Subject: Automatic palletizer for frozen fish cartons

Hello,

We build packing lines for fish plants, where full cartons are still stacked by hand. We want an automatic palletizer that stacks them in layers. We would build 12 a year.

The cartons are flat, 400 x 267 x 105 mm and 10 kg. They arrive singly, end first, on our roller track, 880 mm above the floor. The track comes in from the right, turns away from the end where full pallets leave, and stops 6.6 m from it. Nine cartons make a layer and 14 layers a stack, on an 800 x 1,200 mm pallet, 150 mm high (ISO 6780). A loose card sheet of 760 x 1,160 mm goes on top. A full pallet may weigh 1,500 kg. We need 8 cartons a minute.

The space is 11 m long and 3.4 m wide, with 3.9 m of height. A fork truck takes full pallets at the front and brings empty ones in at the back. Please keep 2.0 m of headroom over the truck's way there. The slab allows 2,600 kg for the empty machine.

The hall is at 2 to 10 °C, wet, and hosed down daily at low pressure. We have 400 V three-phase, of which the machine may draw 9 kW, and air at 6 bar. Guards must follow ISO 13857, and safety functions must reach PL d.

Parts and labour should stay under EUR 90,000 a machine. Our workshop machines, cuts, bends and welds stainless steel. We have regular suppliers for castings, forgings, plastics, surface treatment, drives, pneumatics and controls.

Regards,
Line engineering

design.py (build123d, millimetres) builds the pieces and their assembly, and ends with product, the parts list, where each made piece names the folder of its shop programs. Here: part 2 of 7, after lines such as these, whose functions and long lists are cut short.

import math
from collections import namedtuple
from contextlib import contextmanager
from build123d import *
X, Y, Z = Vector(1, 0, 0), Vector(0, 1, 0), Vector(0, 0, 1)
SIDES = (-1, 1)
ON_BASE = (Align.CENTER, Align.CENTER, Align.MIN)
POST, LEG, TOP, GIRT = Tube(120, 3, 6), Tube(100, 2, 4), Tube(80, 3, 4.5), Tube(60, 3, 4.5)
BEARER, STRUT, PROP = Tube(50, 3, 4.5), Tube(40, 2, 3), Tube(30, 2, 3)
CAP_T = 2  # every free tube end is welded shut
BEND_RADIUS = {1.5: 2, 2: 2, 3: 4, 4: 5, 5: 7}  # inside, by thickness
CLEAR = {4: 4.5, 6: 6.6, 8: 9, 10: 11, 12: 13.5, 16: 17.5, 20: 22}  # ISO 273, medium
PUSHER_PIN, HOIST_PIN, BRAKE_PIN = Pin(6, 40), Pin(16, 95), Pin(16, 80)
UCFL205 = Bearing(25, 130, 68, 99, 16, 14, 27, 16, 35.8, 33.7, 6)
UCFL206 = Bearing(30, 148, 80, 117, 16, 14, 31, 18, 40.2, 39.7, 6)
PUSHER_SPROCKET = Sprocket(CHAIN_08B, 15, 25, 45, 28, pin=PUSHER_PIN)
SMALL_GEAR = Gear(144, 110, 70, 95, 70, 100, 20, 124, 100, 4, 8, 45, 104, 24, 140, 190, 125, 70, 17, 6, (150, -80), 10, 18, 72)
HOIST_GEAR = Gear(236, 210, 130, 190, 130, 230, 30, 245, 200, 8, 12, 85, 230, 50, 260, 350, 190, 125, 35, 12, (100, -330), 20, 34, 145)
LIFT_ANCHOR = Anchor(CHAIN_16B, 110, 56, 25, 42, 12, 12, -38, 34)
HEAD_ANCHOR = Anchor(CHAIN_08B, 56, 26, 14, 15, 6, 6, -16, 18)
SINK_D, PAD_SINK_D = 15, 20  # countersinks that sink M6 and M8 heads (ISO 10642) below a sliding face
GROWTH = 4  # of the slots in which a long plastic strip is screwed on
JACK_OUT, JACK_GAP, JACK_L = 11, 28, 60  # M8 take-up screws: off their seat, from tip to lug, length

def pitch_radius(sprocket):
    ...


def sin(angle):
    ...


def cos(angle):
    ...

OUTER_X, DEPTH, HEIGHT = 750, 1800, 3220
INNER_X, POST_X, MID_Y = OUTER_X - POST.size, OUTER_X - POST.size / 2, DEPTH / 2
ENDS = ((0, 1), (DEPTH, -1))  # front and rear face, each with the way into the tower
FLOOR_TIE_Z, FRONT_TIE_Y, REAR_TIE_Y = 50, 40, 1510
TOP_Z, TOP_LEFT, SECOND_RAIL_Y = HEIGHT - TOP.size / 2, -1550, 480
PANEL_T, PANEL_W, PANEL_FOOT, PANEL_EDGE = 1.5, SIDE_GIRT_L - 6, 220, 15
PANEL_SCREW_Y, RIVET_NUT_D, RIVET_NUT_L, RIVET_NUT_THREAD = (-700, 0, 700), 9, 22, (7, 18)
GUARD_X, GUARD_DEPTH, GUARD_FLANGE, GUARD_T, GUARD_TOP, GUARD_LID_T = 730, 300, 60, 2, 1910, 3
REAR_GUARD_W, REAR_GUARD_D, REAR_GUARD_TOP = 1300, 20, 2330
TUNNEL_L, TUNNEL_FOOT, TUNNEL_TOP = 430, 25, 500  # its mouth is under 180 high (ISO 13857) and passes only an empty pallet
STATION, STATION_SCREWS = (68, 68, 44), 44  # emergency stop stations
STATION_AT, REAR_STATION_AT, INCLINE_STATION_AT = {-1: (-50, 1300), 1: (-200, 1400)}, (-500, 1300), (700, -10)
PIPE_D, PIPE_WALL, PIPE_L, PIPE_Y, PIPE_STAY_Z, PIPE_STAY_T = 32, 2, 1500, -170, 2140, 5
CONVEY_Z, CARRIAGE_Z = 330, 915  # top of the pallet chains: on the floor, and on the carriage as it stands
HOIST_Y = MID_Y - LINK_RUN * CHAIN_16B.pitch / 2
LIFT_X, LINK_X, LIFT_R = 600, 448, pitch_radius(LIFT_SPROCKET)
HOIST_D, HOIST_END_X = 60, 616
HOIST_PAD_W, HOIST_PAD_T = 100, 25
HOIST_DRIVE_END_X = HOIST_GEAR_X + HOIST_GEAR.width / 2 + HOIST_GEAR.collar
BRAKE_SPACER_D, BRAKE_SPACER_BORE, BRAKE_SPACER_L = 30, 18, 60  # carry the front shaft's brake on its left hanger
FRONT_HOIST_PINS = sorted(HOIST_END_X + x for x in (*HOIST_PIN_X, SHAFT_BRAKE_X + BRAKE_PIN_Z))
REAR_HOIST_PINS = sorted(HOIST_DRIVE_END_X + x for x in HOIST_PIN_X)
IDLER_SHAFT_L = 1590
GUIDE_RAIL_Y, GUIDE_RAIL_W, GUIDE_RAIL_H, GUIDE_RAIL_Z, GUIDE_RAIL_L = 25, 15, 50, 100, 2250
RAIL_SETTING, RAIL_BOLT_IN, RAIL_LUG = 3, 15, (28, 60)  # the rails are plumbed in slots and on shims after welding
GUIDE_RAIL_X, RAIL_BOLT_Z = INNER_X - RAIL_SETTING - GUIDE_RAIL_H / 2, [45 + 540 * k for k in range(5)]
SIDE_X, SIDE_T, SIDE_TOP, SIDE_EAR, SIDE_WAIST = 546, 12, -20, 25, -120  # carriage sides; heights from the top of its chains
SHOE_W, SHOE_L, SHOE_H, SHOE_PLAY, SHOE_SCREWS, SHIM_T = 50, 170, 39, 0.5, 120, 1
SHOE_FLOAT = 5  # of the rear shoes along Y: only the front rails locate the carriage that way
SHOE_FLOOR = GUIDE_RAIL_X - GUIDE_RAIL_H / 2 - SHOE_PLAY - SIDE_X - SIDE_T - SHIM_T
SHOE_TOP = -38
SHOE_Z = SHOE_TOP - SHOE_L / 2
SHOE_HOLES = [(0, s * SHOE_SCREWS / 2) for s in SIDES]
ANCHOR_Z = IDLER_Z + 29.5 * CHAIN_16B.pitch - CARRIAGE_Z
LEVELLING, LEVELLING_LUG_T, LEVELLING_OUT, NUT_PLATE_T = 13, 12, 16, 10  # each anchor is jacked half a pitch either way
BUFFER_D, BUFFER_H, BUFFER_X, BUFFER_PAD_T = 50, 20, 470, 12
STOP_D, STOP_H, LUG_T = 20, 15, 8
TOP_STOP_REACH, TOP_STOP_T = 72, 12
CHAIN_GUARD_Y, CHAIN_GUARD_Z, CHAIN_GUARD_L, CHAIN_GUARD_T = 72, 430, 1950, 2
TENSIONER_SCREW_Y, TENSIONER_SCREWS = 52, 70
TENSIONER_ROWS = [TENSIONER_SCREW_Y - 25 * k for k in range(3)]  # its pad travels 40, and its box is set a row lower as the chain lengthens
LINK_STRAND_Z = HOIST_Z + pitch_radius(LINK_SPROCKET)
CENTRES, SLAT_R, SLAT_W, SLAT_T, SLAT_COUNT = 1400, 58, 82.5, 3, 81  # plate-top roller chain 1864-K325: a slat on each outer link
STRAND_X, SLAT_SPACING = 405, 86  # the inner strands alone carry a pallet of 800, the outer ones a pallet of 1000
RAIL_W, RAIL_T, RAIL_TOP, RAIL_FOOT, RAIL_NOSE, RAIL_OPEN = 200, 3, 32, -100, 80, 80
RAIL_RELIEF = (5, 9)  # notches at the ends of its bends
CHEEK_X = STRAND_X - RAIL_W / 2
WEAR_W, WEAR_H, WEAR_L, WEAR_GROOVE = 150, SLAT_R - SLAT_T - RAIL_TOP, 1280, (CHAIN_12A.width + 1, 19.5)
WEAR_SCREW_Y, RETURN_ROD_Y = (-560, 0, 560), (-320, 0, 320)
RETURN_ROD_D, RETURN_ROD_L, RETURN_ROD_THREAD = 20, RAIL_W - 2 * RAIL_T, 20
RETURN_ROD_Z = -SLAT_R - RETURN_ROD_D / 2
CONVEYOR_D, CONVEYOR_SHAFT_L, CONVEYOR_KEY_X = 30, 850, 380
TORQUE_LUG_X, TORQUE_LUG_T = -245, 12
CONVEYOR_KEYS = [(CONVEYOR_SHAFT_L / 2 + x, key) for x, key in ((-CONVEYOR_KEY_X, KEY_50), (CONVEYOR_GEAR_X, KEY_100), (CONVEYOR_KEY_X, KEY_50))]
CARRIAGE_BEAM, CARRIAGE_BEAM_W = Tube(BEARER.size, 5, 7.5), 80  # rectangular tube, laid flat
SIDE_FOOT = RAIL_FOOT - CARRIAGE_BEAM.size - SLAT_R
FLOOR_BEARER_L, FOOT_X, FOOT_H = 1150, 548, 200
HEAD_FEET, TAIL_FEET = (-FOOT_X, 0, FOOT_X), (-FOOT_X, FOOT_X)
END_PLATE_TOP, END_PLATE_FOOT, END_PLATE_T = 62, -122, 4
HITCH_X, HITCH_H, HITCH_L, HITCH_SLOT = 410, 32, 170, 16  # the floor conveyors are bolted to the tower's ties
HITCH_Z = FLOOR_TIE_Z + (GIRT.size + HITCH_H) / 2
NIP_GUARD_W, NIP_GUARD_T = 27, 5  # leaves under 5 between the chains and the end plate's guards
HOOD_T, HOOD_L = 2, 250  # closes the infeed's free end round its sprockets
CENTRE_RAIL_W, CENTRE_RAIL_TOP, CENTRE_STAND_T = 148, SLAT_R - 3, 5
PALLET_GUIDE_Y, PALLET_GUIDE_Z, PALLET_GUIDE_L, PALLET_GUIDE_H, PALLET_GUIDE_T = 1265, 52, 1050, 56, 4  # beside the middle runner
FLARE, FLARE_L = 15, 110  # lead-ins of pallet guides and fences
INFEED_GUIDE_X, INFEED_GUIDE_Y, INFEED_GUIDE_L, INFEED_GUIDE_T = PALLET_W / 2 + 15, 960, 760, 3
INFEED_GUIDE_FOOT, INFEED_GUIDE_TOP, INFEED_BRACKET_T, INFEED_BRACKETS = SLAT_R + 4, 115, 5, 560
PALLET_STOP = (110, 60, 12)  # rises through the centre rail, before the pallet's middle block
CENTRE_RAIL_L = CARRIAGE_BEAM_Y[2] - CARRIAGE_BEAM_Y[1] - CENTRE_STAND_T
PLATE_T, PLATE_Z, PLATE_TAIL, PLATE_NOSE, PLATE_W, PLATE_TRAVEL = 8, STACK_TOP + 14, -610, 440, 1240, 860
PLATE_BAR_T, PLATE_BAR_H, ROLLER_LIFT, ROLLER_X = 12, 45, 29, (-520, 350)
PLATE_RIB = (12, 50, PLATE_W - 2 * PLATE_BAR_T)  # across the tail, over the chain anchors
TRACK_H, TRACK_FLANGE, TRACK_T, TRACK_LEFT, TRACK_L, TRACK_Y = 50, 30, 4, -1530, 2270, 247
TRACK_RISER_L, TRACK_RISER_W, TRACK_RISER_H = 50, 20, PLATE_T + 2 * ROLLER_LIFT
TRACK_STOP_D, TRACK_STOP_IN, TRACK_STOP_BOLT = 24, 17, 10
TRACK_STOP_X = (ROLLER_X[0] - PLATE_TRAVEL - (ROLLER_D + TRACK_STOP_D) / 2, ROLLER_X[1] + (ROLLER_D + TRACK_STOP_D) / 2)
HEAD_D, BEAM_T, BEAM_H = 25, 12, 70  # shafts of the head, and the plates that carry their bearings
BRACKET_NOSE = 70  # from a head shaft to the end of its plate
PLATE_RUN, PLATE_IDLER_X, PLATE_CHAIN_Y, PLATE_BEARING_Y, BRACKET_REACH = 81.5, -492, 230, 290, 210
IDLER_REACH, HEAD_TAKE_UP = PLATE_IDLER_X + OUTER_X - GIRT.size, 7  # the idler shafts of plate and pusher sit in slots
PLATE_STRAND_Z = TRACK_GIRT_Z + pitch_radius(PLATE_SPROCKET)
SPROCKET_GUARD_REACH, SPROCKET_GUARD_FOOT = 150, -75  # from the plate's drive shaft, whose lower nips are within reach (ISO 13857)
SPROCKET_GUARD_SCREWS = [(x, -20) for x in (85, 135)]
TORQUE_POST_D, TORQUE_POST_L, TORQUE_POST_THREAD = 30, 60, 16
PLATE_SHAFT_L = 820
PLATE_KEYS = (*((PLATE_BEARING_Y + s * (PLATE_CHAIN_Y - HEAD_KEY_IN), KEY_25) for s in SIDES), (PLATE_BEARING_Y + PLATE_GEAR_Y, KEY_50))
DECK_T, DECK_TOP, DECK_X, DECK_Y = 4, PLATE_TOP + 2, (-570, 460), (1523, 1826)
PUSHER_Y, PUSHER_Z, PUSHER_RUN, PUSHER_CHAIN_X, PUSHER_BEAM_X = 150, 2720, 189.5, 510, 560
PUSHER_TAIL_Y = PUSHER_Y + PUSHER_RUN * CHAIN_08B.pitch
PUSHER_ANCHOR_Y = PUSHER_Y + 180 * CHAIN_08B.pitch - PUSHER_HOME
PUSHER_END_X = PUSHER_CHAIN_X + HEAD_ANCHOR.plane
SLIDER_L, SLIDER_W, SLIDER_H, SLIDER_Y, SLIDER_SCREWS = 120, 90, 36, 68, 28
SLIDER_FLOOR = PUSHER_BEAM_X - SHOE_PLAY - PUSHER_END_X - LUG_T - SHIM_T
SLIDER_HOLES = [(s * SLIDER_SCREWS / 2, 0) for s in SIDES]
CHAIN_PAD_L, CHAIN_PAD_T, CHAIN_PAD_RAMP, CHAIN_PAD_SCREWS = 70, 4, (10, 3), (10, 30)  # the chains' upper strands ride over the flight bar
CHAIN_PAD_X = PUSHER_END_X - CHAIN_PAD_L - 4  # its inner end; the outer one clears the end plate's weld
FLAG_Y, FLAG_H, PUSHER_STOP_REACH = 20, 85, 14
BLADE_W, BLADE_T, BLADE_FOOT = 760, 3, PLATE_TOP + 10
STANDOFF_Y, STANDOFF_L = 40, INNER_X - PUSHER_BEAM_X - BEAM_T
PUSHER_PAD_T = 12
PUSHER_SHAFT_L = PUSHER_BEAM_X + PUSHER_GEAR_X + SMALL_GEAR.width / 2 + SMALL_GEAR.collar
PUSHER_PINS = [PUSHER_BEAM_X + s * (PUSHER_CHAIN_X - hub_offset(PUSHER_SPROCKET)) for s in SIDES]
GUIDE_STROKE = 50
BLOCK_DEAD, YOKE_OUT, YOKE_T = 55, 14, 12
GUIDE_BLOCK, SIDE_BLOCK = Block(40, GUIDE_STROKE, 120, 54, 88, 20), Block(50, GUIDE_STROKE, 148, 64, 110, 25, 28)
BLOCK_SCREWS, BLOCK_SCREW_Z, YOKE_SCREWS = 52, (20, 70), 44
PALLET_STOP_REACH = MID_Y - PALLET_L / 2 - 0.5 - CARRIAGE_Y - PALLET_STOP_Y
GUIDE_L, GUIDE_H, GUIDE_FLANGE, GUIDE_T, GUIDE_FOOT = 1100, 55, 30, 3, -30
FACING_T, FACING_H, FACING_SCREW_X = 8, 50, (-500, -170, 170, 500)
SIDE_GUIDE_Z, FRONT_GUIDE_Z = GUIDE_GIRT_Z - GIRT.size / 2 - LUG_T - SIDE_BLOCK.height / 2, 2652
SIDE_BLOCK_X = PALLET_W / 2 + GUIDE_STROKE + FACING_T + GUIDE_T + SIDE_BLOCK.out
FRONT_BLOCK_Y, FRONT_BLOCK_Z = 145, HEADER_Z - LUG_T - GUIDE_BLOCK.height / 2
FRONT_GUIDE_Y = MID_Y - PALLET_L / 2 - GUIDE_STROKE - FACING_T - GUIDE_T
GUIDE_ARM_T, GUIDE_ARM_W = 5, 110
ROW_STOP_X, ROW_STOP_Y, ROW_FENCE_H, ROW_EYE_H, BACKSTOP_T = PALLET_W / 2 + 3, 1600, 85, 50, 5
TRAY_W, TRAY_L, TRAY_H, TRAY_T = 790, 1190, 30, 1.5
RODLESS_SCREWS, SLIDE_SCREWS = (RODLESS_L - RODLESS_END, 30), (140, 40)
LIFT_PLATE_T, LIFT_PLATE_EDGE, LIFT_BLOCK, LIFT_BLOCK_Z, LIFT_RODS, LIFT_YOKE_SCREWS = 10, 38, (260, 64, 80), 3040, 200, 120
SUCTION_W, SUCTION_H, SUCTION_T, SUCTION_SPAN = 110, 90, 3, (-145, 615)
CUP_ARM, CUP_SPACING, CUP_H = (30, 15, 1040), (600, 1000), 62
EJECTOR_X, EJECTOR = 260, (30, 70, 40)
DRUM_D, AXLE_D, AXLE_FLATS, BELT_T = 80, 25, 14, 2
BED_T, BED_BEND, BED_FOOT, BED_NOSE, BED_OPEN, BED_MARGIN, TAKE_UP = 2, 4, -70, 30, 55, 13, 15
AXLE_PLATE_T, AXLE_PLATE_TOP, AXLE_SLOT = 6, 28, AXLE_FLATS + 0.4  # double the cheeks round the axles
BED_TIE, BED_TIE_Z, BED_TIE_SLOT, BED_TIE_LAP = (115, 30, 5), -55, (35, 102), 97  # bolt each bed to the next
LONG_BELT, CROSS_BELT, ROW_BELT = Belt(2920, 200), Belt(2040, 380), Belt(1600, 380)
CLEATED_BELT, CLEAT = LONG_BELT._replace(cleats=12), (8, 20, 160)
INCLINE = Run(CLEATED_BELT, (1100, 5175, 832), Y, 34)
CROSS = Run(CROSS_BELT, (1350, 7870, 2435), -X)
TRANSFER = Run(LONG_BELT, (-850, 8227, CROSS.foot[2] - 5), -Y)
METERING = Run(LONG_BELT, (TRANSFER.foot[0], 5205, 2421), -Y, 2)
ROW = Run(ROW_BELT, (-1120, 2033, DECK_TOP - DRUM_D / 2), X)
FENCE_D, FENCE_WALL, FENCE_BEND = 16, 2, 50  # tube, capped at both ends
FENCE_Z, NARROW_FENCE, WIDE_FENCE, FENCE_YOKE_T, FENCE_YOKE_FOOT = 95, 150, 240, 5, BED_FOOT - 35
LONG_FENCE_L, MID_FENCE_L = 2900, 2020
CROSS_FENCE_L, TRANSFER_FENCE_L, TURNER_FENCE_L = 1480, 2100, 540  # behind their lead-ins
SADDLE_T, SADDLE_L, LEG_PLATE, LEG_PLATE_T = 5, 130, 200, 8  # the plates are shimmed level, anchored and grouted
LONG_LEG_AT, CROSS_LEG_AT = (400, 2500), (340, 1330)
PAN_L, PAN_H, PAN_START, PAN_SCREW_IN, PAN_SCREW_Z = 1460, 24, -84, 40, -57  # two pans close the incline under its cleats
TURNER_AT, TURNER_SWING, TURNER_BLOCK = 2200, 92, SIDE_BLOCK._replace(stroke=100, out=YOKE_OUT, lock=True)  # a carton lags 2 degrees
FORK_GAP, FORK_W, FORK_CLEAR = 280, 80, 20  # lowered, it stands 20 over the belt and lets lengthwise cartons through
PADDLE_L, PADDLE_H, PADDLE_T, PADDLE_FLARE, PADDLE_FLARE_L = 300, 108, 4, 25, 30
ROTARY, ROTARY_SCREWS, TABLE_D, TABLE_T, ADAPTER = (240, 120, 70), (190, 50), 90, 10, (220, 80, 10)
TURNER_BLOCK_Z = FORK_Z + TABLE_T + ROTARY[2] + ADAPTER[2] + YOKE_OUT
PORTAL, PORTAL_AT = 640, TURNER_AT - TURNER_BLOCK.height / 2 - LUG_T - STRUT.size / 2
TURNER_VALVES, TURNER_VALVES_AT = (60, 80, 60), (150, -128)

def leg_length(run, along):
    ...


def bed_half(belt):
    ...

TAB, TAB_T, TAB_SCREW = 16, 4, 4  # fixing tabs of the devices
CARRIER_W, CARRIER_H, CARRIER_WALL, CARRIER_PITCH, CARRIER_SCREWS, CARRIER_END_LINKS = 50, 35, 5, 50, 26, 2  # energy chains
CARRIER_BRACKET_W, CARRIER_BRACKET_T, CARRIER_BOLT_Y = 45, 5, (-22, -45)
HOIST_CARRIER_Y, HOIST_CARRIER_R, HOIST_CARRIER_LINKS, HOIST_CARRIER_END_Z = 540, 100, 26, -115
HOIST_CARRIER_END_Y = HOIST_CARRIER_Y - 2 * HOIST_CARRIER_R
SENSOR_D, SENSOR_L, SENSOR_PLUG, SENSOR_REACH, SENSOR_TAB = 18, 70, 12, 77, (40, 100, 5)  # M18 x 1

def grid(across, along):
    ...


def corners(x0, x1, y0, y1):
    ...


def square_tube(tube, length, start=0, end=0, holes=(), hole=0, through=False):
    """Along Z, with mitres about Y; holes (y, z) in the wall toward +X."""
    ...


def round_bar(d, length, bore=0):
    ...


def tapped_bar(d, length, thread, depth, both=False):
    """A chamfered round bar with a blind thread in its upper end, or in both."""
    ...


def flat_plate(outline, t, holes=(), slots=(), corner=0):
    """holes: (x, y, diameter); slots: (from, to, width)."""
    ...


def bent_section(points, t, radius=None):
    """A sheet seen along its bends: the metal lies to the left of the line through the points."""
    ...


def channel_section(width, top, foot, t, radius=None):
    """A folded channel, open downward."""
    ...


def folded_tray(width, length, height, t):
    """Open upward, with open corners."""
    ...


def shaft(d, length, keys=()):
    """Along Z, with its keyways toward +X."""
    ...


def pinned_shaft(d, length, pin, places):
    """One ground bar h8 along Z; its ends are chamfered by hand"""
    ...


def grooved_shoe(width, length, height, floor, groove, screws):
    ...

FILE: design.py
def make_tunnel_mask():
    """Closes the tunnel's mouth beside, between and under the infeed's rails."""
    outer, under = STRAND_X + RAIL_W / 2, CONVEY_Z - SLAT_R + RAIL_FOOT
    right = [(REAR_GUARD_W / 2, TUNNEL_FOOT), (REAR_GUARD_W / 2, TUNNEL_TOP), (outer, TUNNEL_TOP), (outer, under), (CHEEK_X, under), (CHEEK_X, CONVEY_Z - 8)]
    return flat_plate(right + [(-x, z) for x, z in right[::-1]], PANEL_T)


def make_left_guard_lid():
    return flat_plate(corners(-GUARD_FLANGE / 2, GUARD_FLANGE / 2, -GUARD_DEPTH, 0), GUARD_LID_T, [(0, PIPE_Y, PIPE_D - 2 * PIPE_WALL)], corner=4)


def make_right_guard_lid():
    return flat_plate(corners(-GUARD_FLANGE / 2, GUARD_FLANGE / 2, -GUARD_DEPTH, 0), GUARD_LID_T, corner=4)


def make_supply_pipe():
    return round_bar(PIPE_D, PIPE_L, PIPE_D - 2 * PIPE_WALL)


def make_pipe_stay():
    return flat_plate(corners(-25, 25, PIPE_Y - 25, 0), PIPE_STAY_T, [(0, PIPE_Y, PIPE_D + 0.4)], corner=4)


# ================================================================ hoist
def make_guide_rail():
    with BuildPart() as rail:
        Box(GUIDE_RAIL_H, GUIDE_RAIL_W, GUIDE_RAIL_L, align=ON_BASE)
        with Locations(*[Plane((INNER_X - RAIL_BOLT_IN - GUIDE_RAIL_X, 0, z), z_dir=Y) for z in RAIL_BOLT_Z]):
            Hole(8 / 2)
    return rail.part


def make_rail_lug():
    slot = (*[(RAIL_BOLT_IN + s * RAIL_SETTING, 0) for s in SIDES], CLEAR[8])
    return flat_plate(corners(0, RAIL_LUG[0], -RAIL_LUG[1] / 2, RAIL_LUG[1] / 2), LUG_T, slots=[slot], corner=2)


def make_top_stop_lug():
    return flat_plate(corners(0, TOP_STOP_REACH + BUFFER_D / 2, -BUFFER_D / 2, BUFFER_D / 2), TOP_STOP_T, [(TOP_STOP_REACH, 0, 10)], corner=2)


def make_top_stop_gusset():
    return flat_plate([(0, 0), (TOP_STOP_REACH - 8, 0), (TOP_STOP_REACH - 8, 10), (10, 90), (0, 90)], LUG_T, corner=2)


def make_buffer_pad():
    return flat_plate(corners(-30, 30, -70, 30), BUFFER_PAD_T, [(0, 0, 10)], corner=5)


def make_buffer_block():
    """Fills the gap between the rear tie and the slab."""
    half = GIRT.size / 2
    return flat_plate(corners(-half, half, -half, half), FLOOR_TIE_Z - half, corner=5)


def make_chain_guard():
    with BuildPart() as guard:
        extrude(bent_section([(0, 0), (53, 0), (53, 46)], CHAIN_GUARD_T), CHAIN_GUARD_L / 2, both=True)
    return guard.part


def make_link_tensioner_plate():
    holes = [(row, s * TENSIONER_SCREWS / 2, 8) for row in TENSIONER_ROWS for s in SIDES]
    return flat_plate(corners(TENSIONER_ROWS[-1] - 14, HEIGHT - LINK_STRAND_Z, -60, 60), LUG_T, holes, corner=5)


def make_hoist_torque_pad():
    return flat_plate(corners(-40, 40, -HOIST_PAD_W / 2, HOIST_PAD_W / 2), HOIST_PAD_T, [(0, 0, HOIST_GEAR.eye_bolt)])


def make_front_hoist_shaft():
    return pinned_shaft(HOIST_D, 2 * HOIST_END_X, HOIST_PIN, FRONT_HOIST_PINS)


def make_rear_hoist_shaft():
    return pinned_shaft(HOIST_D, HOIST_DRIVE_END_X + HOIST_END_X, HOIST_PIN, REAR_HOIST_PINS)


def make_brake_spacer():
    with BuildPart() as spacer:
        add(shaft(BRAKE_SPACER_D, BRAKE_SPACER_L))
        Hole(BRAKE_SPACER_BORE / 2)
    return spacer.part


def make_hoist_idler_shaft():
    return round_bar(UCFL206.bore, IDLER_SHAFT_L)


def torque_arm(gear):
    eye, big, small = Vector(gear.eye), gear.flange / 2 + 2, 1.8 * gear.eye_bolt
    spread = math.degrees(math.acos((big - small) / eye.length))
    right, left = (eye.normalized().rotate(Axis.Z, s * spread) for s in SIDES)
    with BuildPart() as arm:
        with BuildSketch():
            with BuildLine():
                Line(right * big, eye + right * small)
                ThreePointArc(eye + right * small, eye + eye.normalized() * small, eye + left * small)
                Line(eye + left * small, left * big)
                ThreePointArc(left * big, eye.normalized() * -big, right * big)
            make_face()
            Circle(gear.sleeve / 2 + 5, mode=Mode.SUBTRACT)
            with PolarLocations(gear.circle / 2, gear.bolts, 180 / gear.bolts):
                Circle(CLEAR[gear.thread] / 2, mode=Mode.SUBTRACT)
            with Locations(gear.eye):
                Circle(CLEAR[gear.eye_bolt] / 2, mode=Mode.SUBTRACT)
        extrude(amount=gear.arm_t, dir=Z)
    return arm.part


def make_hoist_torque_arm():
    return torque_arm(HOIST_GEAR)


def make_torque_arm():
    return torque_arm(SMALL_GEAR)


def make_torque_post():
    return tapped_bar(TORQUE_POST_D, TORQUE_POST_L, SMALL_GEAR.eye_bolt, TORQUE_POST_THREAD)


def make_carriage_beam():
    height, t, corner = CARRIAGE_BEAM
    with BuildPart() as beam:
        with BuildSketch():
            RectangleRounded(CARRIAGE_BEAM_W, height, corner)
            RectangleRounded(CARRIAGE_BEAM_W - 2 * t, height - 2 * t, corner - t, mode=Mode.SUBTRACT)
        extrude(amount=2 * SIDE_X)
    return beam.part


def make_carriage_side():
    relief = [(HOIST_Y + y, SIDE_FOOT + z) for y, z in ((20, 0), (16, 25), (-16, 25), (-20, 0))]  # over an idler shaft
    front = [*relief, (0, SIDE_FOOT), (0, SHOE_TOP), (55, SHOE_TOP), (55, SIDE_TOP), (95, SIDE_TOP), (100, SIDE_EAR), (230, SIDE_EAR), (400, SIDE_WAIST)]
    holes = [(y + e * GUIDE_RAIL_Y, SHOE_Z + s * SHOE_SCREWS / 2, CLEAR[8]) for y, e in ENDS for s in SIDES]
    holes += [(HOIST_CARRIER_END_Y + CARRIER_H / 2 + y, HOIST_CARRIER_END_Z, 8) for y in CARRIER_BOLT_Y]
    bolts = [(y + e * HOIST_Y + LIFT_R + LIFT_ANCHOR.bolt_x, ANCHOR_Z + s * LIFT_ANCHOR.bolt_y) for y, e in ENDS for s in SIDES]
    slots = [((y, z - LEVELLING), (y, z + LEVELLING), CLEAR[LIFT_ANCHOR.bolt]) for y, z in bolts]
    return flat_plate([(DEPTH - y, z) for y, z in front] + front[::-1], SIDE_T, holes, slots, corner=6)


def make_levelling_lug():
    return flat_plate(corners(-LEVELLING_OUT, 18, -22, 22), LEVELLING_LUG_T, [(0, 0, LIFT_ANCHOR.bolt)], corner=2)


def make_anchor_nut_plate():
    return flat_plate(corners(-15, 15, -50, 50), NUT_PLATE_T, [(0, s * LIFT_ANCHOR.bolt_y, LIFT_ANCHOR.bolt) for s in SIDES], corner=4)


def make_guide_shoe():
    return grooved_shoe(SHOE_W, SHOE_L, SHOE_H, SHOE_FLOOR, GUIDE_RAIL_W + 2 * SHOE_PLAY, SHOE_HOLES)


def make_floating_guide_shoe():
    return grooved_shoe(SHOE_W, SHOE_L, SHOE_H, SHOE_FLOOR, GUIDE_RAIL_W + 2 * SHOE_FLOAT, SHOE_HOLES)


def make_shoe_shim():
    return flat_plate(corners(-SHOE_W / 2, SHOE_W / 2, -SHOE_L / 2, SHOE_L / 2), SHIM_T, [(x, y, CLEAR[10]) for x, y in SHOE_HOLES], corner=2)


def anchor_levels(anchor):
    """Half the width of the chain's groove; heights of its floor, of the comb's seat and of the keeper."""
    return anchor.chain.height / 2 + 0.3, anchor.plane - anchor.chain.width / 2 - 0.5, anchor.plane - anchor.comb / 2, anchor.plane + anchor.chain.width / 2


def anchor_block(anchor):
    """The chain lies along Y in the groove; the keeper wall holds it in the teeth of the comb."""
    half, floor, seat, top = anchor_levels(anchor)
    with BuildPart() as block:
        with BuildSketch(Plane.XZ):
            Polygon((-anchor.back, 0), (anchor.keeper, 0), (anchor.keeper, top), (half, top), (half, floor), (-half, floor), (-half, seat),
                    (-anchor.back, seat), align=None)
        extrude(amount=anchor.length / 2, both=True)
        with Locations(*[(anchor.bolt_x, s * anchor.bolt_y) for s in SIDES]):
            Hole(CLEAR[anchor.bolt] / 2)
    return block.part


def anchor_comb(anchor):
    chain = anchor.chain
    with BuildPart() as comb:
        with BuildSketch():
            Polygon(*corners(-anchor.back, chain.roller / 3, -2 * chain.pitch, 2 * chain.pitch), align=None)
            with Locations(*[(chain.pitch / 2, k * chain.pitch) for k in range(-2, 3)]):
                SlotCenterToCenter(chain.pitch, chain.roller + 0.2, mode=Mode.SUBTRACT)  # seats of the rollers
            with Locations(*[(anchor.bolt_x, s * anchor.bolt_y) for s in SIDES]):
                Circle(CLEAR[anchor.bolt] / 2, mode=Mode.SUBTRACT)
        extrude(amount=anchor.comb)
    return comb.part


def make_lift_chain_anchor():
    return anchor_block(LIFT_ANCHOR)


def make_lift_chain_comb():
    return anchor_comb(LIFT_ANCHOR)


def make_head_chain_anchor():
    return anchor_block(HEAD_ANCHOR)


def make_head_chain_comb():
    return anchor_comb(HEAD_ANCHOR)


# ================================================================ pallet conveyors
def make_conveyor_rail():
    """Along Y about its middle; the cheek toward -X carries the bearings."""
    shafts, end = [(s * CENTRES / 2, 0) for s in SIDES], RAIL_NOSE + RAIL_OPEN - RAIL_RELIEF[0]
    with BuildPart() as rail:
        extrude(Plane.XZ * channel_section(RAIL_W, RAIL_TOP, RAIL_FOOT, RAIL_T), CENTRES / 2 + RAIL_NOSE, both=True)
        with Locations(*[(0, s * (CENTRES / 2 + RAIL_NOSE), RAIL_TOP) for s in SIDES]):
            Box(RAIL_W, 2 * (RAIL_NOSE + RAIL_OPEN), 2 * RAIL_RELIEF[1], mode=Mode.SUBTRACT)  # open over the sprockets
        with Locations(*[(x, y, RAIL_TOP - RAIL_RELIEF[1]) for x, y in grid(RAIL_W - RAIL_T, CENTRES + 2 * RAIL_NOSE - end)]):
            Box(RAIL_T, end, RAIL_RELIEF[1], align=ON_BASE)  # the cheeks run on beside them
        with BuildSketch(Plane.YZ):
            with Locations(*shafts):
                with Locations((0, RAIL_TOP / 2)):
                    SlotCenterToCenter(RAIL_TOP, CONVEYOR_D + 15, rotation=90)
                with GridLocations(UCFL206.bolts, 0, 2, 1):
                    SlotCenterToCenter(8, CLEAR[12])  # take-up
        extrude(amount=-RAIL_W, mode=Mode.SUBTRACT)
        with BuildSketch(Plane.YZ):
            with Locations(*shafts):
                Circle(22)
        extrude(amount=RAIL_W, mode=Mode.SUBTRACT)
        with BuildSketch(Plane.YZ):
            with Locations(*[(y, RETURN_ROD_Z) for y in RETURN_ROD_Y]):
                Circle(CLEAR[8] / 2)
        extrude(amount=RAIL_W, both=True, mode=Mode.SUBTRACT)
        with BuildSketch():
            with Locations(*[(0, y) for y in WEAR_SCREW_Y]):
                SlotCenterToCenter(GROWTH, CLEAR[6], rotation=90)
        extrude(amount=RAIL_TOP, mode=Mode.SUBTRACT)
    return rail.part


def wear_outline():
    half, floor = WEAR_GROOVE[0] / 2, WEAR_H - WEAR_GROOVE[1]
    grooves = [(s * SLAT_SPACING / 2 + x, y) for s in (1, -1) for x, y in ((half, WEAR_H), (half, floor), (-half, floor), (-half, WEAR_H))]
    return [(-WEAR_W / 2, 0), (WEAR_W / 2, 0), (WEAR_W / 2, WEAR_H), *grooves, (-WEAR_W / 2, WEAR_H)]


def make_wear_strip():
    with BuildPart() as strip:
        with BuildSketch():
            Polygon(*wear_outline(), align=None)
        extrude(amount=WEAR_L / 2, both=True)
        with Locations(*[Plane((0, WEAR_H, z), z_dir=Y) for z in WEAR_SCREW_Y]):
            CounterSinkHole(CLEAR[6] / 2, SINK_D / 2, counter_sink_angle=90)
    return strip.part


def make_return_rod():
    return tapped_bar(RETURN_ROD_D, RETURN_ROD_L, 8, RETURN_ROD_THREAD, both=True)


def floor_bearer(feet):
    return square_tube(BEARER, FLOOR_BEARER_L, holes=[(0, FLOOR_BEARER_L / 2 + x) for x in feet], hole=CLEAR[16], through=True)


def make_head_bearer():
    return floor_bearer(HEAD_FEET)


def make_tail_bearer():
    return floor_bearer(TAIL_FEET)


def make_end_plate():
    half = STRAND_X + RAIL_W / 2
    return flat_plate(corners(-half, half, END_PLATE_FOOT, END_PLATE_TOP), END_PLATE_T, corner=4)


def make_nip_guard():
    return flat_plate(corners(-RAIL_W / 2, RAIL_W / 2, 0, NIP_GUARD_W), NIP_GUARD_T, corner=2)


def make_tail_hood():
    """Between a rail's cheeks; its lip reaches to the chains."""
    line = [(-HOOD_L, RAIL_FOOT), (0, RAIL_FOOT), (0, RAIL_TOP), (-NIP_GUARD_W, RAIL_TOP)]
    with BuildPart() as hood:
        extrude(Plane.YZ * bent_section(line, HOOD_T), RAIL_W / 2 - RAIL_T, both=True)
    return hood.part


def make_infeed_guide():
    """Along Y; its top leans out, and centres a pallet that is laid on."""
    with BuildPart() as guide:
        line = [(45 * sin(30), INFEED_GUIDE_TOP + 45 * cos(30)), (0, INFEED_GUIDE_TOP), (0, INFEED_GUIDE_FOOT)]
        extrude(Plane.XZ * bent_section(line, INFEED_GUIDE_T), INFEED_GUIDE_L / 2, both=True)
    return guide.part


def make_infeed_guide_bracket():
    cheek, top = STRAND_X + RAIL_W / 2 - INFEED_GUIDE_X, INFEED_GUIDE_TOP - 10
    outline = [(cheek, -20), (cheek + 25, -20), (cheek + 25, top), (INFEED_GUIDE_T, top), (INFEED_GUIDE_T, INFEED_GUIDE_FOOT), (cheek, INFEED_GUIDE_FOOT)]
    return flat_plate(outline, INFEED_BRACKET_T, corner=3)


def make_hitch_lug():
    return flat_plate(corners(-20, HITCH_L - 20, -HITCH_H / 2, HITCH_H / 2), LUG_T, [(0, 0, 10)], corner=3)


def make_hitch_plate():
    top = CONVEY_Z - SLAT_R + RAIL_FOOT - BEARER.size - HITCH_Z
    return flat_plate(corners(-20, 20, -top, top), LUG_T, slots=[((0, -HITCH_SLOT / 2), (0, HITCH_SLOT / 2), CLEAR[10])], corner=2)


def make_torque_lug():
    y, z = SMALL_GEAR.eye
    return flat_plate([(70, RAIL_FOOT), (y + 20, RAIL_FOOT), (y + 20, z + 20), (110, z + 20), (70, z - 5)], TORQUE_LUG_T, [(y, z, SMALL_GEAR.eye_bolt)],
                      corner=3)

def make_centre_rail():
    with BuildPart() as rail:
        extrude(Plane.XZ * channel_section(CENTRE_RAIL_W, 0, -45, RAIL_T), CENTRE_RAIL_L, dir=Y)
        Box(GUIDE_BLOCK.width + 6, GUIDE_BLOCK.height + 2 * PALLET_STOP_REACH + 6, 4 * RAIL_T, mode=Mode.SUBTRACT)  # passes the pallet stop
    return rail.part


def make_pallet_guide():
    """Along -Y from its bend, with the lead-in toward +X."""
    with BuildPart() as guide:
        line = [(FLARE_L * sin(FLARE), FLARE_L * cos(FLARE)), (0, 0), (0, -PALLET_GUIDE_L)]
        extrude(bent_section(line, PALLET_GUIDE_T), PALLET_GUIDE_H / 2, both=True)
    return guide.part


def make_pallet_stop():
    with BuildPart() as block:
        Box(*PALLET_STOP)
        with Locations(*[(s * YOKE_SCREWS / 2, PALLET_STOP[1] / 2 - PALLET_STOP_REACH, PALLET_STOP[2] / 2) for s in SIDES]):
            CounterSinkHole(CLEAR[8] / 2, PAD_SINK_D / 2, counter_sink_angle=90)
    return block.part


def make_centre_stand():
    half = CENTRE_RAIL_W / 2
    right = [(half - 10, RAIL_FOOT), (half, 0), (half, CENTRE_RAIL_TOP)]
    holes = [(x, CENTRE_RAIL_TOP - PALLET_STOP[2] - YOKE_OUT + z, CLEAR[8]) for x, z in block_screws(GUIDE_STROKE)]
    return flat_plate(right + [(-x, z) for x, z in right[::-1]], CENTRE_STAND_T, holes, corner=5)


def make_conveyor_drive_shaft():
    return shaft(CONVEYOR_D, CONVEYOR_SHAFT_L, CONVEYOR_KEYS)


def make_conveyor_tail_shaft():
    return shaft(CONVEYOR_D, CONVEYOR_SHAFT_L)


# ================================================================ layer plate
def make_layer_plate():
    return flat_plate(corners(PLATE_TAIL, PLATE_NOSE, -PLATE_W / 2, PLATE_W / 2), PLATE_T, corner=5)


def make_plate_side_bar():
    return flat_plate(corners(PLATE_TAIL + 5, PLATE_NOSE - 10, 0, PLATE_BAR_H), PLATE_BAR_T, [(x, ROLLER_LIFT, 12) for x in ROLLER_X], corner=2)


def make_plate_rib():
    with BuildPart() as rib:
        Box(*PLATE_RIB)
    return rib.part


def make_plate_lug():
    z = PLATE_STRAND_Z - HEAD_ANCHOR.bolt_x - PLATE_Z
    return flat_plate(corners(-30, 30, -42, 0), LUG_T, [(s * HEAD_ANCHOR.bolt_y, z, HEAD_ANCHOR.bolt) for s in SIDES], corner=2)


def make_plate_track():
    """A rolled channel along X, its back on Z = 0."""
    with BuildPart() as track:
        with BuildSketch(Plane.YZ):
            Rectangle(TRACK_H, TRACK_FLANGE, align=(Align.CENTER, Align.MIN))
            with Locations((0, TRACK_T)):
                Rectangle(TRACK_H - 2 * TRACK_T, TRACK_FLANGE, align=(Align.CENTER, Align.MIN), mode=Mode.SUBTRACT)
        extrude(amount=TRACK_L)
        with BuildSketch(Plane.XZ):
            with Locations(*[(x - TRACK_LEFT, TRACK_STOP_IN) for x in TRACK_STOP_X]):
                Circle(CLEAR[TRACK_STOP_BOLT] / 2)
        extrude(amount=TRACK_H, both=True, mode=Mode.SUBTRACT)
    return track.part


def make_track_riser():
    with BuildPart() as riser:
        Box(TRACK_RISER_L, TRACK_RISER_W, TRACK_RISER_H, align=ON_BASE)
    return riser.part


def bearing_seat(x):
    """Holes and the open slot for a UCFL205 unit at x."""
    return [(x + s * UCFL205.bolts / 2, 0, 12) for s in SIDES], [((x, 0), (x, BEAM_H), HEAD_D + 5)]


def take_up_slots(x):
    """For the bolts of a UCFL205 unit at x."""
    return [((x + u - HEAD_TAKE_UP, 0), (x + u + HEAD_TAKE_UP, 0), CLEAR[12]) for u, _ in bearing_bolts(UCFL205)]


def make_idler_bracket():
    mouth = ((IDLER_REACH, HEAD_TAKE_UP), (IDLER_REACH, BEAM_H), HEAD_D + 5 + 2 * HEAD_TAKE_UP)
    outline = corners(0, IDLER_REACH + BRACKET_NOSE + HEAD_TAKE_UP, -BEAM_H / 2 - 10, BEAM_H / 2)
    return flat_plate(outline, BEAM_T, slots=[mouth, *take_up_slots(IDLER_REACH)], corner=4)


def drive_shaft_bracket(outline):
    holes, slots = bearing_seat(BRACKET_REACH)
    return flat_plate(outline, BEAM_T, holes + [(BRACKET_REACH - x, z, 6) for x, z in SPROCKET_GUARD_SCREWS], slots, corner=4)


def make_shaft_bracket():
    return drive_shaft_bracket(corners(0, BRACKET_REACH + BRACKET_NOSE, -BEAM_H / 2 - 10, BEAM_H / 2))


def make_drive_bracket():
    nose, foot, x = BRACKET_REACH + BRACKET_NOSE, -SMALL_GEAR.eye[0] - 25, BRACKET_REACH + SMALL_GEAR.eye[1]
    outline = [(0, -BEAM_H / 2), (x - 25, foot), (x + 25, foot), (nose, -BEAM_H / 2), (nose, BEAM_H / 2), (0, BEAM_H / 2)]
    return drive_shaft_bracket(outline)


def make_sprocket_guard():
    """A pan between the two brackets, under and before the plate's drive shaft, which lies on the Y axis."""
    half, foot, reach, relief = PLATE_BEARING_Y, SPROCKET_GUARD_FOOT, SPROCKET_GUARD_REACH, BEND_RADIUS[PANEL_T] + PANEL_T + 3
    with BuildPart() as guard:
        ends = bent_section([(-half, 0), (-half, foot), (half, foot), (half, 0)], PANEL_T)
        extrude(Plane.YZ.offset(reach) * ends, reach + BRACKET_NOSE - relief, dir=-X)
        with BuildSketch(Plane.XZ):
            Rectangle(UCFL205.length + 8, UCFL205.width + 8)  # clears the bearings
            with Locations(*SPROCKET_GUARD_SCREWS):
                Circle(CLEAR[6] / 2)
        extrude(amount=half, both=True, mode=Mode.SUBTRACT)
        extrude(Plane.XZ * bent_section([(-BRACKET_NOSE, BEAM_H / 2), (-BRACKET_NOSE, foot), (reach, foot)], PANEL_T), half - relief, both=True)
    return guard.part


def make_plate_drive_shaft():
    return shaft(HEAD_D, PLATE_SHAFT_L, PLATE_KEYS)


def make_plate_idler_shaft():
    return shaft(HEAD_D, 2 * PLATE_BEARING_Y)


def make_deck_plate():
    notch = ((TRACK_STOP_X[1], 0), (TRACK_STOP_X[1], TRACK_FLANGE - TRACK_STOP_IN), 26)  # over an end stop's bolt
    return flat_plate(corners(*DECK_X, 0, DECK_Y[1] - DECK_Y[0]), DECK_T, slots=[notch], corner=5)


def make_row_stop():
    heel, eye = DECK_Y[1] - ROW_STOP_Y, ROW.foot[1] - ROW_STOP_Y
    end = eye + ROW_BELT.width / 2 + BED_MARGIN
    return flat_plate([(0, 0), (heel, 0), (heel, 10), (end, 10), (end, ROW_FENCE_H), (0, ROW_FENCE_H)], LUG_T, [(eye, ROW_EYE_H, SENSOR_D)], corner=4)


def make_row_backstop():
    return flat_plate(corners(-110, 250, -70, ROW_FENCE_H), BACKSTOP_T, [(0, ROW_EYE_H, SENSOR_D)], corner=8)


# ================================================================ row pusher
def make_pusher_beam():
    holes, slots = bearing_seat(PUSHER_Y)
    slots += take_up_slots(PUSHER_TAIL_Y)
    slots.append(((PUSHER_TAIL_Y - HEAD_TAKE_UP, 0), (PUSHER_TAIL_Y + HEAD_TAKE_UP, 0), HEAD_D + 5))
    return flat_plate(corners(15, PUSHER_TAIL_Y + BRACKET_NOSE + HEAD_TAKE_UP, -BEAM_H / 2, BEAM_H / 2), BEAM_T, holes, slots, corner=6)


def make_beam_standoff():
    return square_tube(STRUT, STANDOFF_L)


def make_pusher_stop_lug():
    return flat_plate(corners(0, 25, -20, 20), LUG_T, [(PUSHER_STOP_REACH, 0, 6)], corner=2)


def make_pusher_torque_pad():
    return flat_plate(corners(-22, 22, -35, 35), PUSHER_PAD_T, [(0, 0, SMALL_GEAR.eye_bolt)], corner=5)


def make_pusher_drive_shaft():
    return pinned_shaft(HEAD_D, PUSHER_SHAFT_L, PUSHER_PIN, PUSHER_PINS)


def make_pusher_tail_shaft():
    return pinned_shaft(HEAD_D, 2 * PUSHER_BEAM_X, PUSHER_PIN, PUSHER_PINS)


def make_flight_bar():
    holes = [(0, PUSHER_END_X + s * (CHAIN_PAD_X + x)) for s in SIDES for x in CHAIN_PAD_SCREWS]
    return square_tube(STRUT, 2 * PUSHER_END_X, holes=holes, hole=RIVET_NUT_D)


def chain_pad_outline():
    half, (run, rise) = STRUT.size / 2, CHAIN_PAD_RAMP
    right = [(half, 0), (half, CHAIN_PAD_T - rise), (half - run, CHAIN_PAD_T)]
    return right + [(-x, y) for x, y in right[::-1]]


def make_chain_pad():
    with BuildPart() as pad:
        with BuildSketch():
            Polygon(*chain_pad_outline(), align=None)
        extrude(amount=CHAIN_PAD_L)
        with Locations(*[Plane((0, CHAIN_PAD_T, z), z_dir=Y) for z in CHAIN_PAD_SCREWS]):
            Hole(CLEAR[6] / 2)
    return pad.part


def make_pusher_blade():
    foot = BLADE_FOOT - PUSHER_Z
    with BuildPart() as blade:
        extrude(Plane.YZ * bent_section([(-BLADE_T, 12), (-BLADE_T, foot), (27, foot)], BLADE_T), BLADE_W / 2, both=True)
    return blade.part


def make_pusher_end_plate():
    half, z = SLIDER_W / 2, -pitch_radius(PUSHER_SPROCKET) - HEAD_ANCHOR.bolt_x
    holes = [(SLIDER_Y, x, CLEAR[8]) for x, _ in SLIDER_HOLES] + [(PUSHER_ANCHOR_Y + s * HEAD_ANCHOR.bolt_y, z, HEAD_ANCHOR.bolt) for s in SIDES]
    return flat_plate([(-5, -half + 5), (165, -half + 5), (165, half), (2 * FLAG_Y, half), (2 * FLAG_Y, FLAG_H), (-5, FLAG_H)], LUG_T, holes, corner=4)


def make_pusher_slider():
    return grooved_shoe(SLIDER_W, SLIDER_L, SLIDER_H, SLIDER_FLOOR, BEAM_H + 2 * SHOE_PLAY, SLIDER_HOLES)


def make_slider_shim():
    return flat_plate(corners(-SLIDER_W / 2, SLIDER_W / 2, -SLIDER_L / 2, SLIDER_L / 2), SHIM_T, [(x, y, CLEAR[10]) for x, y in SLIDER_HOLES], corner=2)


# ================================================================ squaring guides
def block_screws(stroke):
    """Across and along a guided cylinder, from the face that its rods leave."""
    return [(s * BLOCK_SCREWS / 2, z - stroke - BLOCK_DEAD) for s in SIDES for z in BLOCK_SCREW_Z]


def make_side_cylinder_plate():
    return flat_plate(corners(-50, 50, SIDE_BLOCK_X - OUTER_X + 10, 0), LUG_T, [(x, z, CLEAR[8]) for x, z in block_screws(GUIDE_STROKE)], corner=5)


def make_front_cylinder_plate():
    return flat_plate(corners(-65, 65, 10 - FRONT_BLOCK_Y, 0), LUG_T, [(x, z, CLEAR[8]) for x, z in block_screws(GUIDE_STROKE)], corner=5)


def make_squaring_guide():
    """An angle along X; its back lies on Z = 0, and +Z faces the cartons."""
    with BuildPart() as guide:
        line = [(GUIDE_FOOT + GUIDE_H, GUIDE_T), (GUIDE_FOOT, GUIDE_T), (GUIDE_FOOT, GUIDE_T - GUIDE_FLANGE)]
        extrude(Plane.YZ * bent_section(line, GUIDE_T), GUIDE_L / 2, both=True)
        with GridLocations(YOKE_SCREWS, 0, 2, 1):
            Hole(CLEAR[8] / 2)
        with BuildSketch():
            with Locations(*[(x, 0) for x in FACING_SCREW_X]):
                SlotCenterToCenter(GROWTH, CLEAR[6])
        extrude(amount=GUIDE_T, mode=Mode.SUBTRACT)
    return guide.part


def make_guide_facing():
    with BuildPart() as facing:
        Box(GUIDE_L, FACING_H, FACING_T)
        with GridLocations(YOKE_SCREWS, 0, 2, 1):
            Hole(20 / 2)  # room for the bolt heads
        with Locations(*[(x, 0, FACING_T / 2) for x in FACING_SCREW_X]):
            CounterSinkHole(CLEAR[6] / 2, SINK_D / 2, counter_sink_angle=90)
    return facing.part


def make_front_guide_arm():
    """Cranked over the pusher shaft, from the yoke down to the front guide."""
    reach, drop = FRONT_GUIDE_Y - FRONT_BLOCK_Y - YOKE_OUT - GUIDE_ARM_T, FRONT_GUIDE_Z - FRONT_BLOCK_Z
    with BuildPart() as arm:
        extrude(Plane.YZ * bent_section([(0, 18), (0, -38), (reach, -38), (reach, drop - 16)], GUIDE_ARM_T), GUIDE_ARM_W / 2, both=True)
        with BuildSketch(Plane.XZ):
            with GridLocations(YOKE_SCREWS, 0, 2, 1):
                with Locations((0, 0), (0, drop)):
                    Circle(CLEAR[8] / 2)
        extrude(amount=-2 * reach, mode=Mode.SUBTRACT)
    return arm.part


# ================================================================ slip-sheet placer
def make_sheet_tray():
    return folded_tray(TRAY_W, TRAY_L, TRAY_H, TRAY_T)


def make_lift_plate():
    low = LIFT_BLOCK_Z + LIFT_BLOCK[2] / 2 - TOP_Z
    holes = [(x, level + z, CLEAR[8]) for level in (0, low) for x, z in grid(*SLIDE_SCREWS)]
    return flat_plate(corners(-90, 90, low - LIFT_PLATE_EDGE, LIFT_PLATE_EDGE), LIFT_PLATE_T, holes, corner=8)


def make_suction_beam():
    with BuildPart() as beam:
        extrude(Plane.YZ.offset(SUCTION_SPAN[0]) * channel_section(SUCTION_W, 0, -SUCTION_H, SUCTION_T), SUCTION_SPAN[1] - SUCTION_SPAN[0], dir=X)
        with GridLocations(LIFT_YOKE_SCREWS, 0, 2, 1):
            Hole(CLEAR[8] / 2)
        with Locations(*[(EJECTOR_X + y, 0) for _, y in tabs(EJECTOR)]):
            Hole(CLEAR[TAB_SCREW] / 2)
    return beam.part


def make_cup_arm():
    with BuildPart() as arm:
        Box(*CUP_ARM)
        with Locations(*[Plane((0, 0, s * CUP_SPACING[1] / 2), z_dir=Y) for s in SIDES]):
            Hole(10 / 2)
    return arm.part


# ================================================================ carton belts
def belt_bed(belt):
    """Along X from the idler to the drum motor; their axles lie in the open slots."""
    width = 2 * bed_half(belt)
    with BuildPart() as bed:
        extrude(Plane.YZ.offset(-BED_NOSE) * channel_section(width, DRUM_D / 2, BED_FOOT, BED_T, BED_BEND), belt.centres + 2 * BED_NOSE, dir=X)
        with Locations((-BED_NOSE, 0, DRUM_D / 2), (belt.centres + BED_NOSE, 0, DRUM_D / 2)):
            Box(2 * (BED_NOSE + BED_OPEN), width, 18, mode=Mode.SUBTRACT)
        with BuildSketch(Plane.XZ):
            Polygon(*corners(-BED_NOSE, AXLE_D / 2 + TAKE_UP, -AXLE_SLOT / 2, AXLE_SLOT / 2), align=None)
            Polygon(*corners(belt.centres - AXLE_D / 2, belt.centres + BED_NOSE, -AXLE_SLOT / 2, AXLE_SLOT / 2), align=None)
            with Locations((belt.centres, BED_TIE_Z)):
                Circle(CLEAR[10] / 2)
            if belt.cleats:
                with Locations(*[(PAN_START + PAN_L + s * PAN_SCREW_IN, PAN_SCREW_Z) for s in SIDES]):
                    Circle(CLEAR[6] / 2)
        extrude(amount=width, both=True, mode=Mode.SUBTRACT)
        if belt.cleats:
            with BuildSketch(Plane.XZ):
                with Locations(INCLINE_STATION_AT), GridLocations(STATION_SCREWS, 0, 2, 1):
                    Circle(CLEAR[6] / 2)
            extrude(amount=-width, mode=Mode.SUBTRACT)
    return bed.part


def make_incline_belt_bed():
    return belt_bed(CLEATED_BELT)


def make_long_belt_bed():
    return belt_bed(LONG_BELT)


def make_cross_belt_bed():
    return belt_bed(CROSS_BELT)


def make_row_belt_bed():
    return belt_bed(ROW_BELT)


def axle_mouth(depth):
    """The edge of an axle plate at the bed's end, from the top down."""
    return [(-BED_NOSE, AXLE_PLATE_TOP), (-BED_NOSE, AXLE_SLOT / 2), (depth, AXLE_SLOT / 2), (depth, -AXLE_SLOT / 2), (-BED_NOSE, -AXLE_SLOT / 2),
            (-BED_NOSE, BED_FOOT)]


def make_idler_axle_plate():
    end = AXLE_D / 2 + JACK_GAP + LUG_T + 6
    return flat_plate([*axle_mouth(AXLE_D / 2 + TAKE_UP), (0, BED_FOOT), (end, -AXLE_PLATE_TOP), (end, AXLE_PLATE_TOP)], AXLE_PLATE_T)


def make_motor_axle_plate():
    return flat_plate([*axle_mouth(AXLE_D / 2), (BED_NOSE, BED_FOOT), (BED_NOSE, AXLE_PLATE_TOP)], AXLE_PLATE_T, [(0, BED_TIE_Z, 8)])


def make_bed_tie():
    length, width, t = BED_TIE
    return flat_plate(corners(0, length, -width / 2, width / 2), t, slots=[(*[(x, 0) for x in BED_TIE_SLOT], CLEAR[8])], corner=2)


def make_return_pan():
    """Along X from the joint between the two pans."""
    half = bed_half(CLEATED_BELT) - BED_T
    with BuildPart() as pan:
        extrude(Plane.YZ * bent_section([(-half, PAN_H), (-half, 0), (half, 0), (half, PAN_H)], PANEL_T), PAN_L, dir=X)
        with Locations(Plane((PAN_SCREW_IN, 0, PAN_SCREW_Z - BED_FOOT), z_dir=Y)):
            Hole(RIVET_NUT_D / 2)
    return pan.part


def make_foot_hood():
    """Stands in the lower pan, round the incline's idler."""
    with BuildPart() as hood:
        extrude(channel_section(2 * (bed_half(CLEATED_BELT) - BED_T - PANEL_T), 0, PAN_START + BED_NOSE, PANEL_T), AXLE_PLATE_TOP - BED_FOOT, dir=Z)
    return hood.part


def fence_arm(half, belt):
    """The outline from under a cheek, out and up to the fence rail, and back to the cheek."""
    inner, bed = half + FENCE_D / 2, bed_half(belt)
    return [(bed + 25, FENCE_YOKE_FOOT), (inner + 25, -30), (inner + 25, FENCE_Z + 15), (inner, FENCE_Z + 15), (inner, -10), (bed, -10), (bed, BED_FOOT - 10)]


def fence_yoke(half, belt):
    """Passes under the bed and holds a fence rail on each side."""
    right = fence_arm(half, belt)
    return flat_plate(right + [(-x, z) for x, z in right[::-1]], FENCE_YOKE_T, corner=6)


def make_narrow_fence_yoke():
    return fence_yoke(NARROW_FENCE, LONG_BELT)


def make_wide_fence_yoke():
    return fence_yoke(WIDE_FENCE, CROSS_BELT)


def make_turner_fence_yoke():
    return fence_yoke(WIDE_FENCE, LONG_BELT)


def make_fence_post():
    """Backs the fence that a carton meets at a corner; the wide belts' fences stand as far off their cheeks."""
    return flat_plate([(x - bed_half(LONG_BELT), z) for x, z in fence_arm(NARROW_FENCE, LONG_BELT)], FENCE_YOKE_T, corner=6)


def make_long_fence_rail():
    return round_bar(FENCE_D, LONG_FENCE_L, FENCE_D - 2 * FENCE_WALL)


def make_middle_fence_rail():
    return round_bar(FENCE_D, MID_FENCE_L, FENCE_D - 2 * FENCE_WALL)


def make_fence_cap():
    return round_bar(FENCE_D, CAP_T)


def flared_rail(length):
    """Along Z from its bend, with the lead-in toward +X."""
    with BuildPart() as rail:
        with BuildLine(Plane.XZ):
            FilletPolyline((0, length), (0, 0), (FLARE_L * sin(FLARE), -FLARE_L * cos(FLARE)), radius=FENCE_BEND)
        with BuildSketch(Plane.XY.offset(length)):
            Circle(FENCE_D / 2)
            Circle(FENCE_D / 2 - FENCE_WALL, mode=Mode.SUBTRACT)
        sweep()
    return rail.part


def make_cross_fence_rail():
    return flared_rail(CROSS_FENCE_L)


def make_transfer_fence_rail():
    return flared_rail(TRANSFER_FENCE_L)


def make_turner_fence_rail():
    return flared_rail(TURNER_FENCE_L)


def leg_saddle(belt):
    half = bed_half(belt) + 7
    return flat_plate(corners(-SADDLE_L / 2, SADDLE_L / 2, -half, half), SADDLE_T, corner=5)


def make_narrow_leg_saddle():
    return leg_saddle(LONG_BELT)


def make_wide_leg_saddle():
    return leg_saddle(CROSS_BELT)


def make_leg_plate():
    half = LEG_PLATE / 2
    return flat_plate(corners(-half, half, -half, half), LEG_PLATE_T, [(x, y, CLEAR[12]) for x, y in grid(150, 150)], corner=10)


def belt_leg(run, along):
    return square_tube(LEG, leg_length(run, along), end=run.slope)


def make_short_incline_leg():
    return belt_leg(INCLINE, LONG_LEG_AT[0])


def make_long_incline_leg():
    return belt_leg(INCLINE, LONG_LEG_AT[1])


def make_cross_belt_leg():
    return belt_leg(CROSS, 0)


def make_transfer_leg():
    return belt_leg(TRANSFER, 0)


def make_short_metering_leg():
    return belt_leg(METERING, LONG_LEG_AT[0])


def make_long_metering_leg():
    return belt_leg(METERING, LONG_LEG_AT[1])


# ================================================================ carton turner
def make_portal_bar():
    return square_tube(STRUT, PORTAL, 45, -45)


def make_turner_plate():
    """Its Y points down from the face that the cylinder's rods leave."""
    u, v = TURNER_VALVES_AT
    holes = [(x, z, CLEAR[8]) for x, z in block_screws(TURNER_BLOCK.stroke)] + [(u + x, v + y, TAB_SCREW) for x, y in tabs(TURNER_VALVES)]
    return flat_plate(corners(-50, u + 30, TURNER_BLOCK_Z - BED_FOOT - PORTAL + 5, -65), LUG_T, holes, corner=5)


def make_turner_adapter():
    with BuildPart() as adapter:
        Box(*ADAPTER)
        with Locations(*[(s * YOKE_SCREWS / 2, 0, ADAPTER[2] / 2) for s in SIDES]):
            CounterSinkHole(CLEAR[8] / 2, PAD_SINK_D / 2, counter_sink_angle=90)
        with Locations(*grid(*ROTARY_SCREWS)):
            Hole(CLEAR[8] / 2)
    return adapter.part


def make_turner_bar():
    holes = [(x, y, CLEAR[8]) for x, y in grid(YOKE_SCREWS, YOKE_SCREWS)]
    return flat_plate(corners(-FORK_GAP / 2, FORK_GAP / 2, -FORK_W / 2, FORK_W / 2), LUG_T, holes, corner=2)


def make_turner_paddle():
    """Along Y; both ends flare toward +X."""
    out, tip = PADDLE_FLARE_L * sin(PADDLE_FLARE), PADDLE_L / 2 + PADDLE_FLARE_L * cos(PADDLE_FLARE)
    with BuildPart() as paddle:
        extrude(bent_section([(out, tip), (0, PADDLE_L / 2), (0, -PADDLE_L / 2), (out, -tip)], PADDLE_T), PADDLE_H, dir=Z)
    return paddle.part


# ================================================================ controls
def tabs(size):
    return [(0, s * (size[1] + TAB) / 2) for s in SIDES]
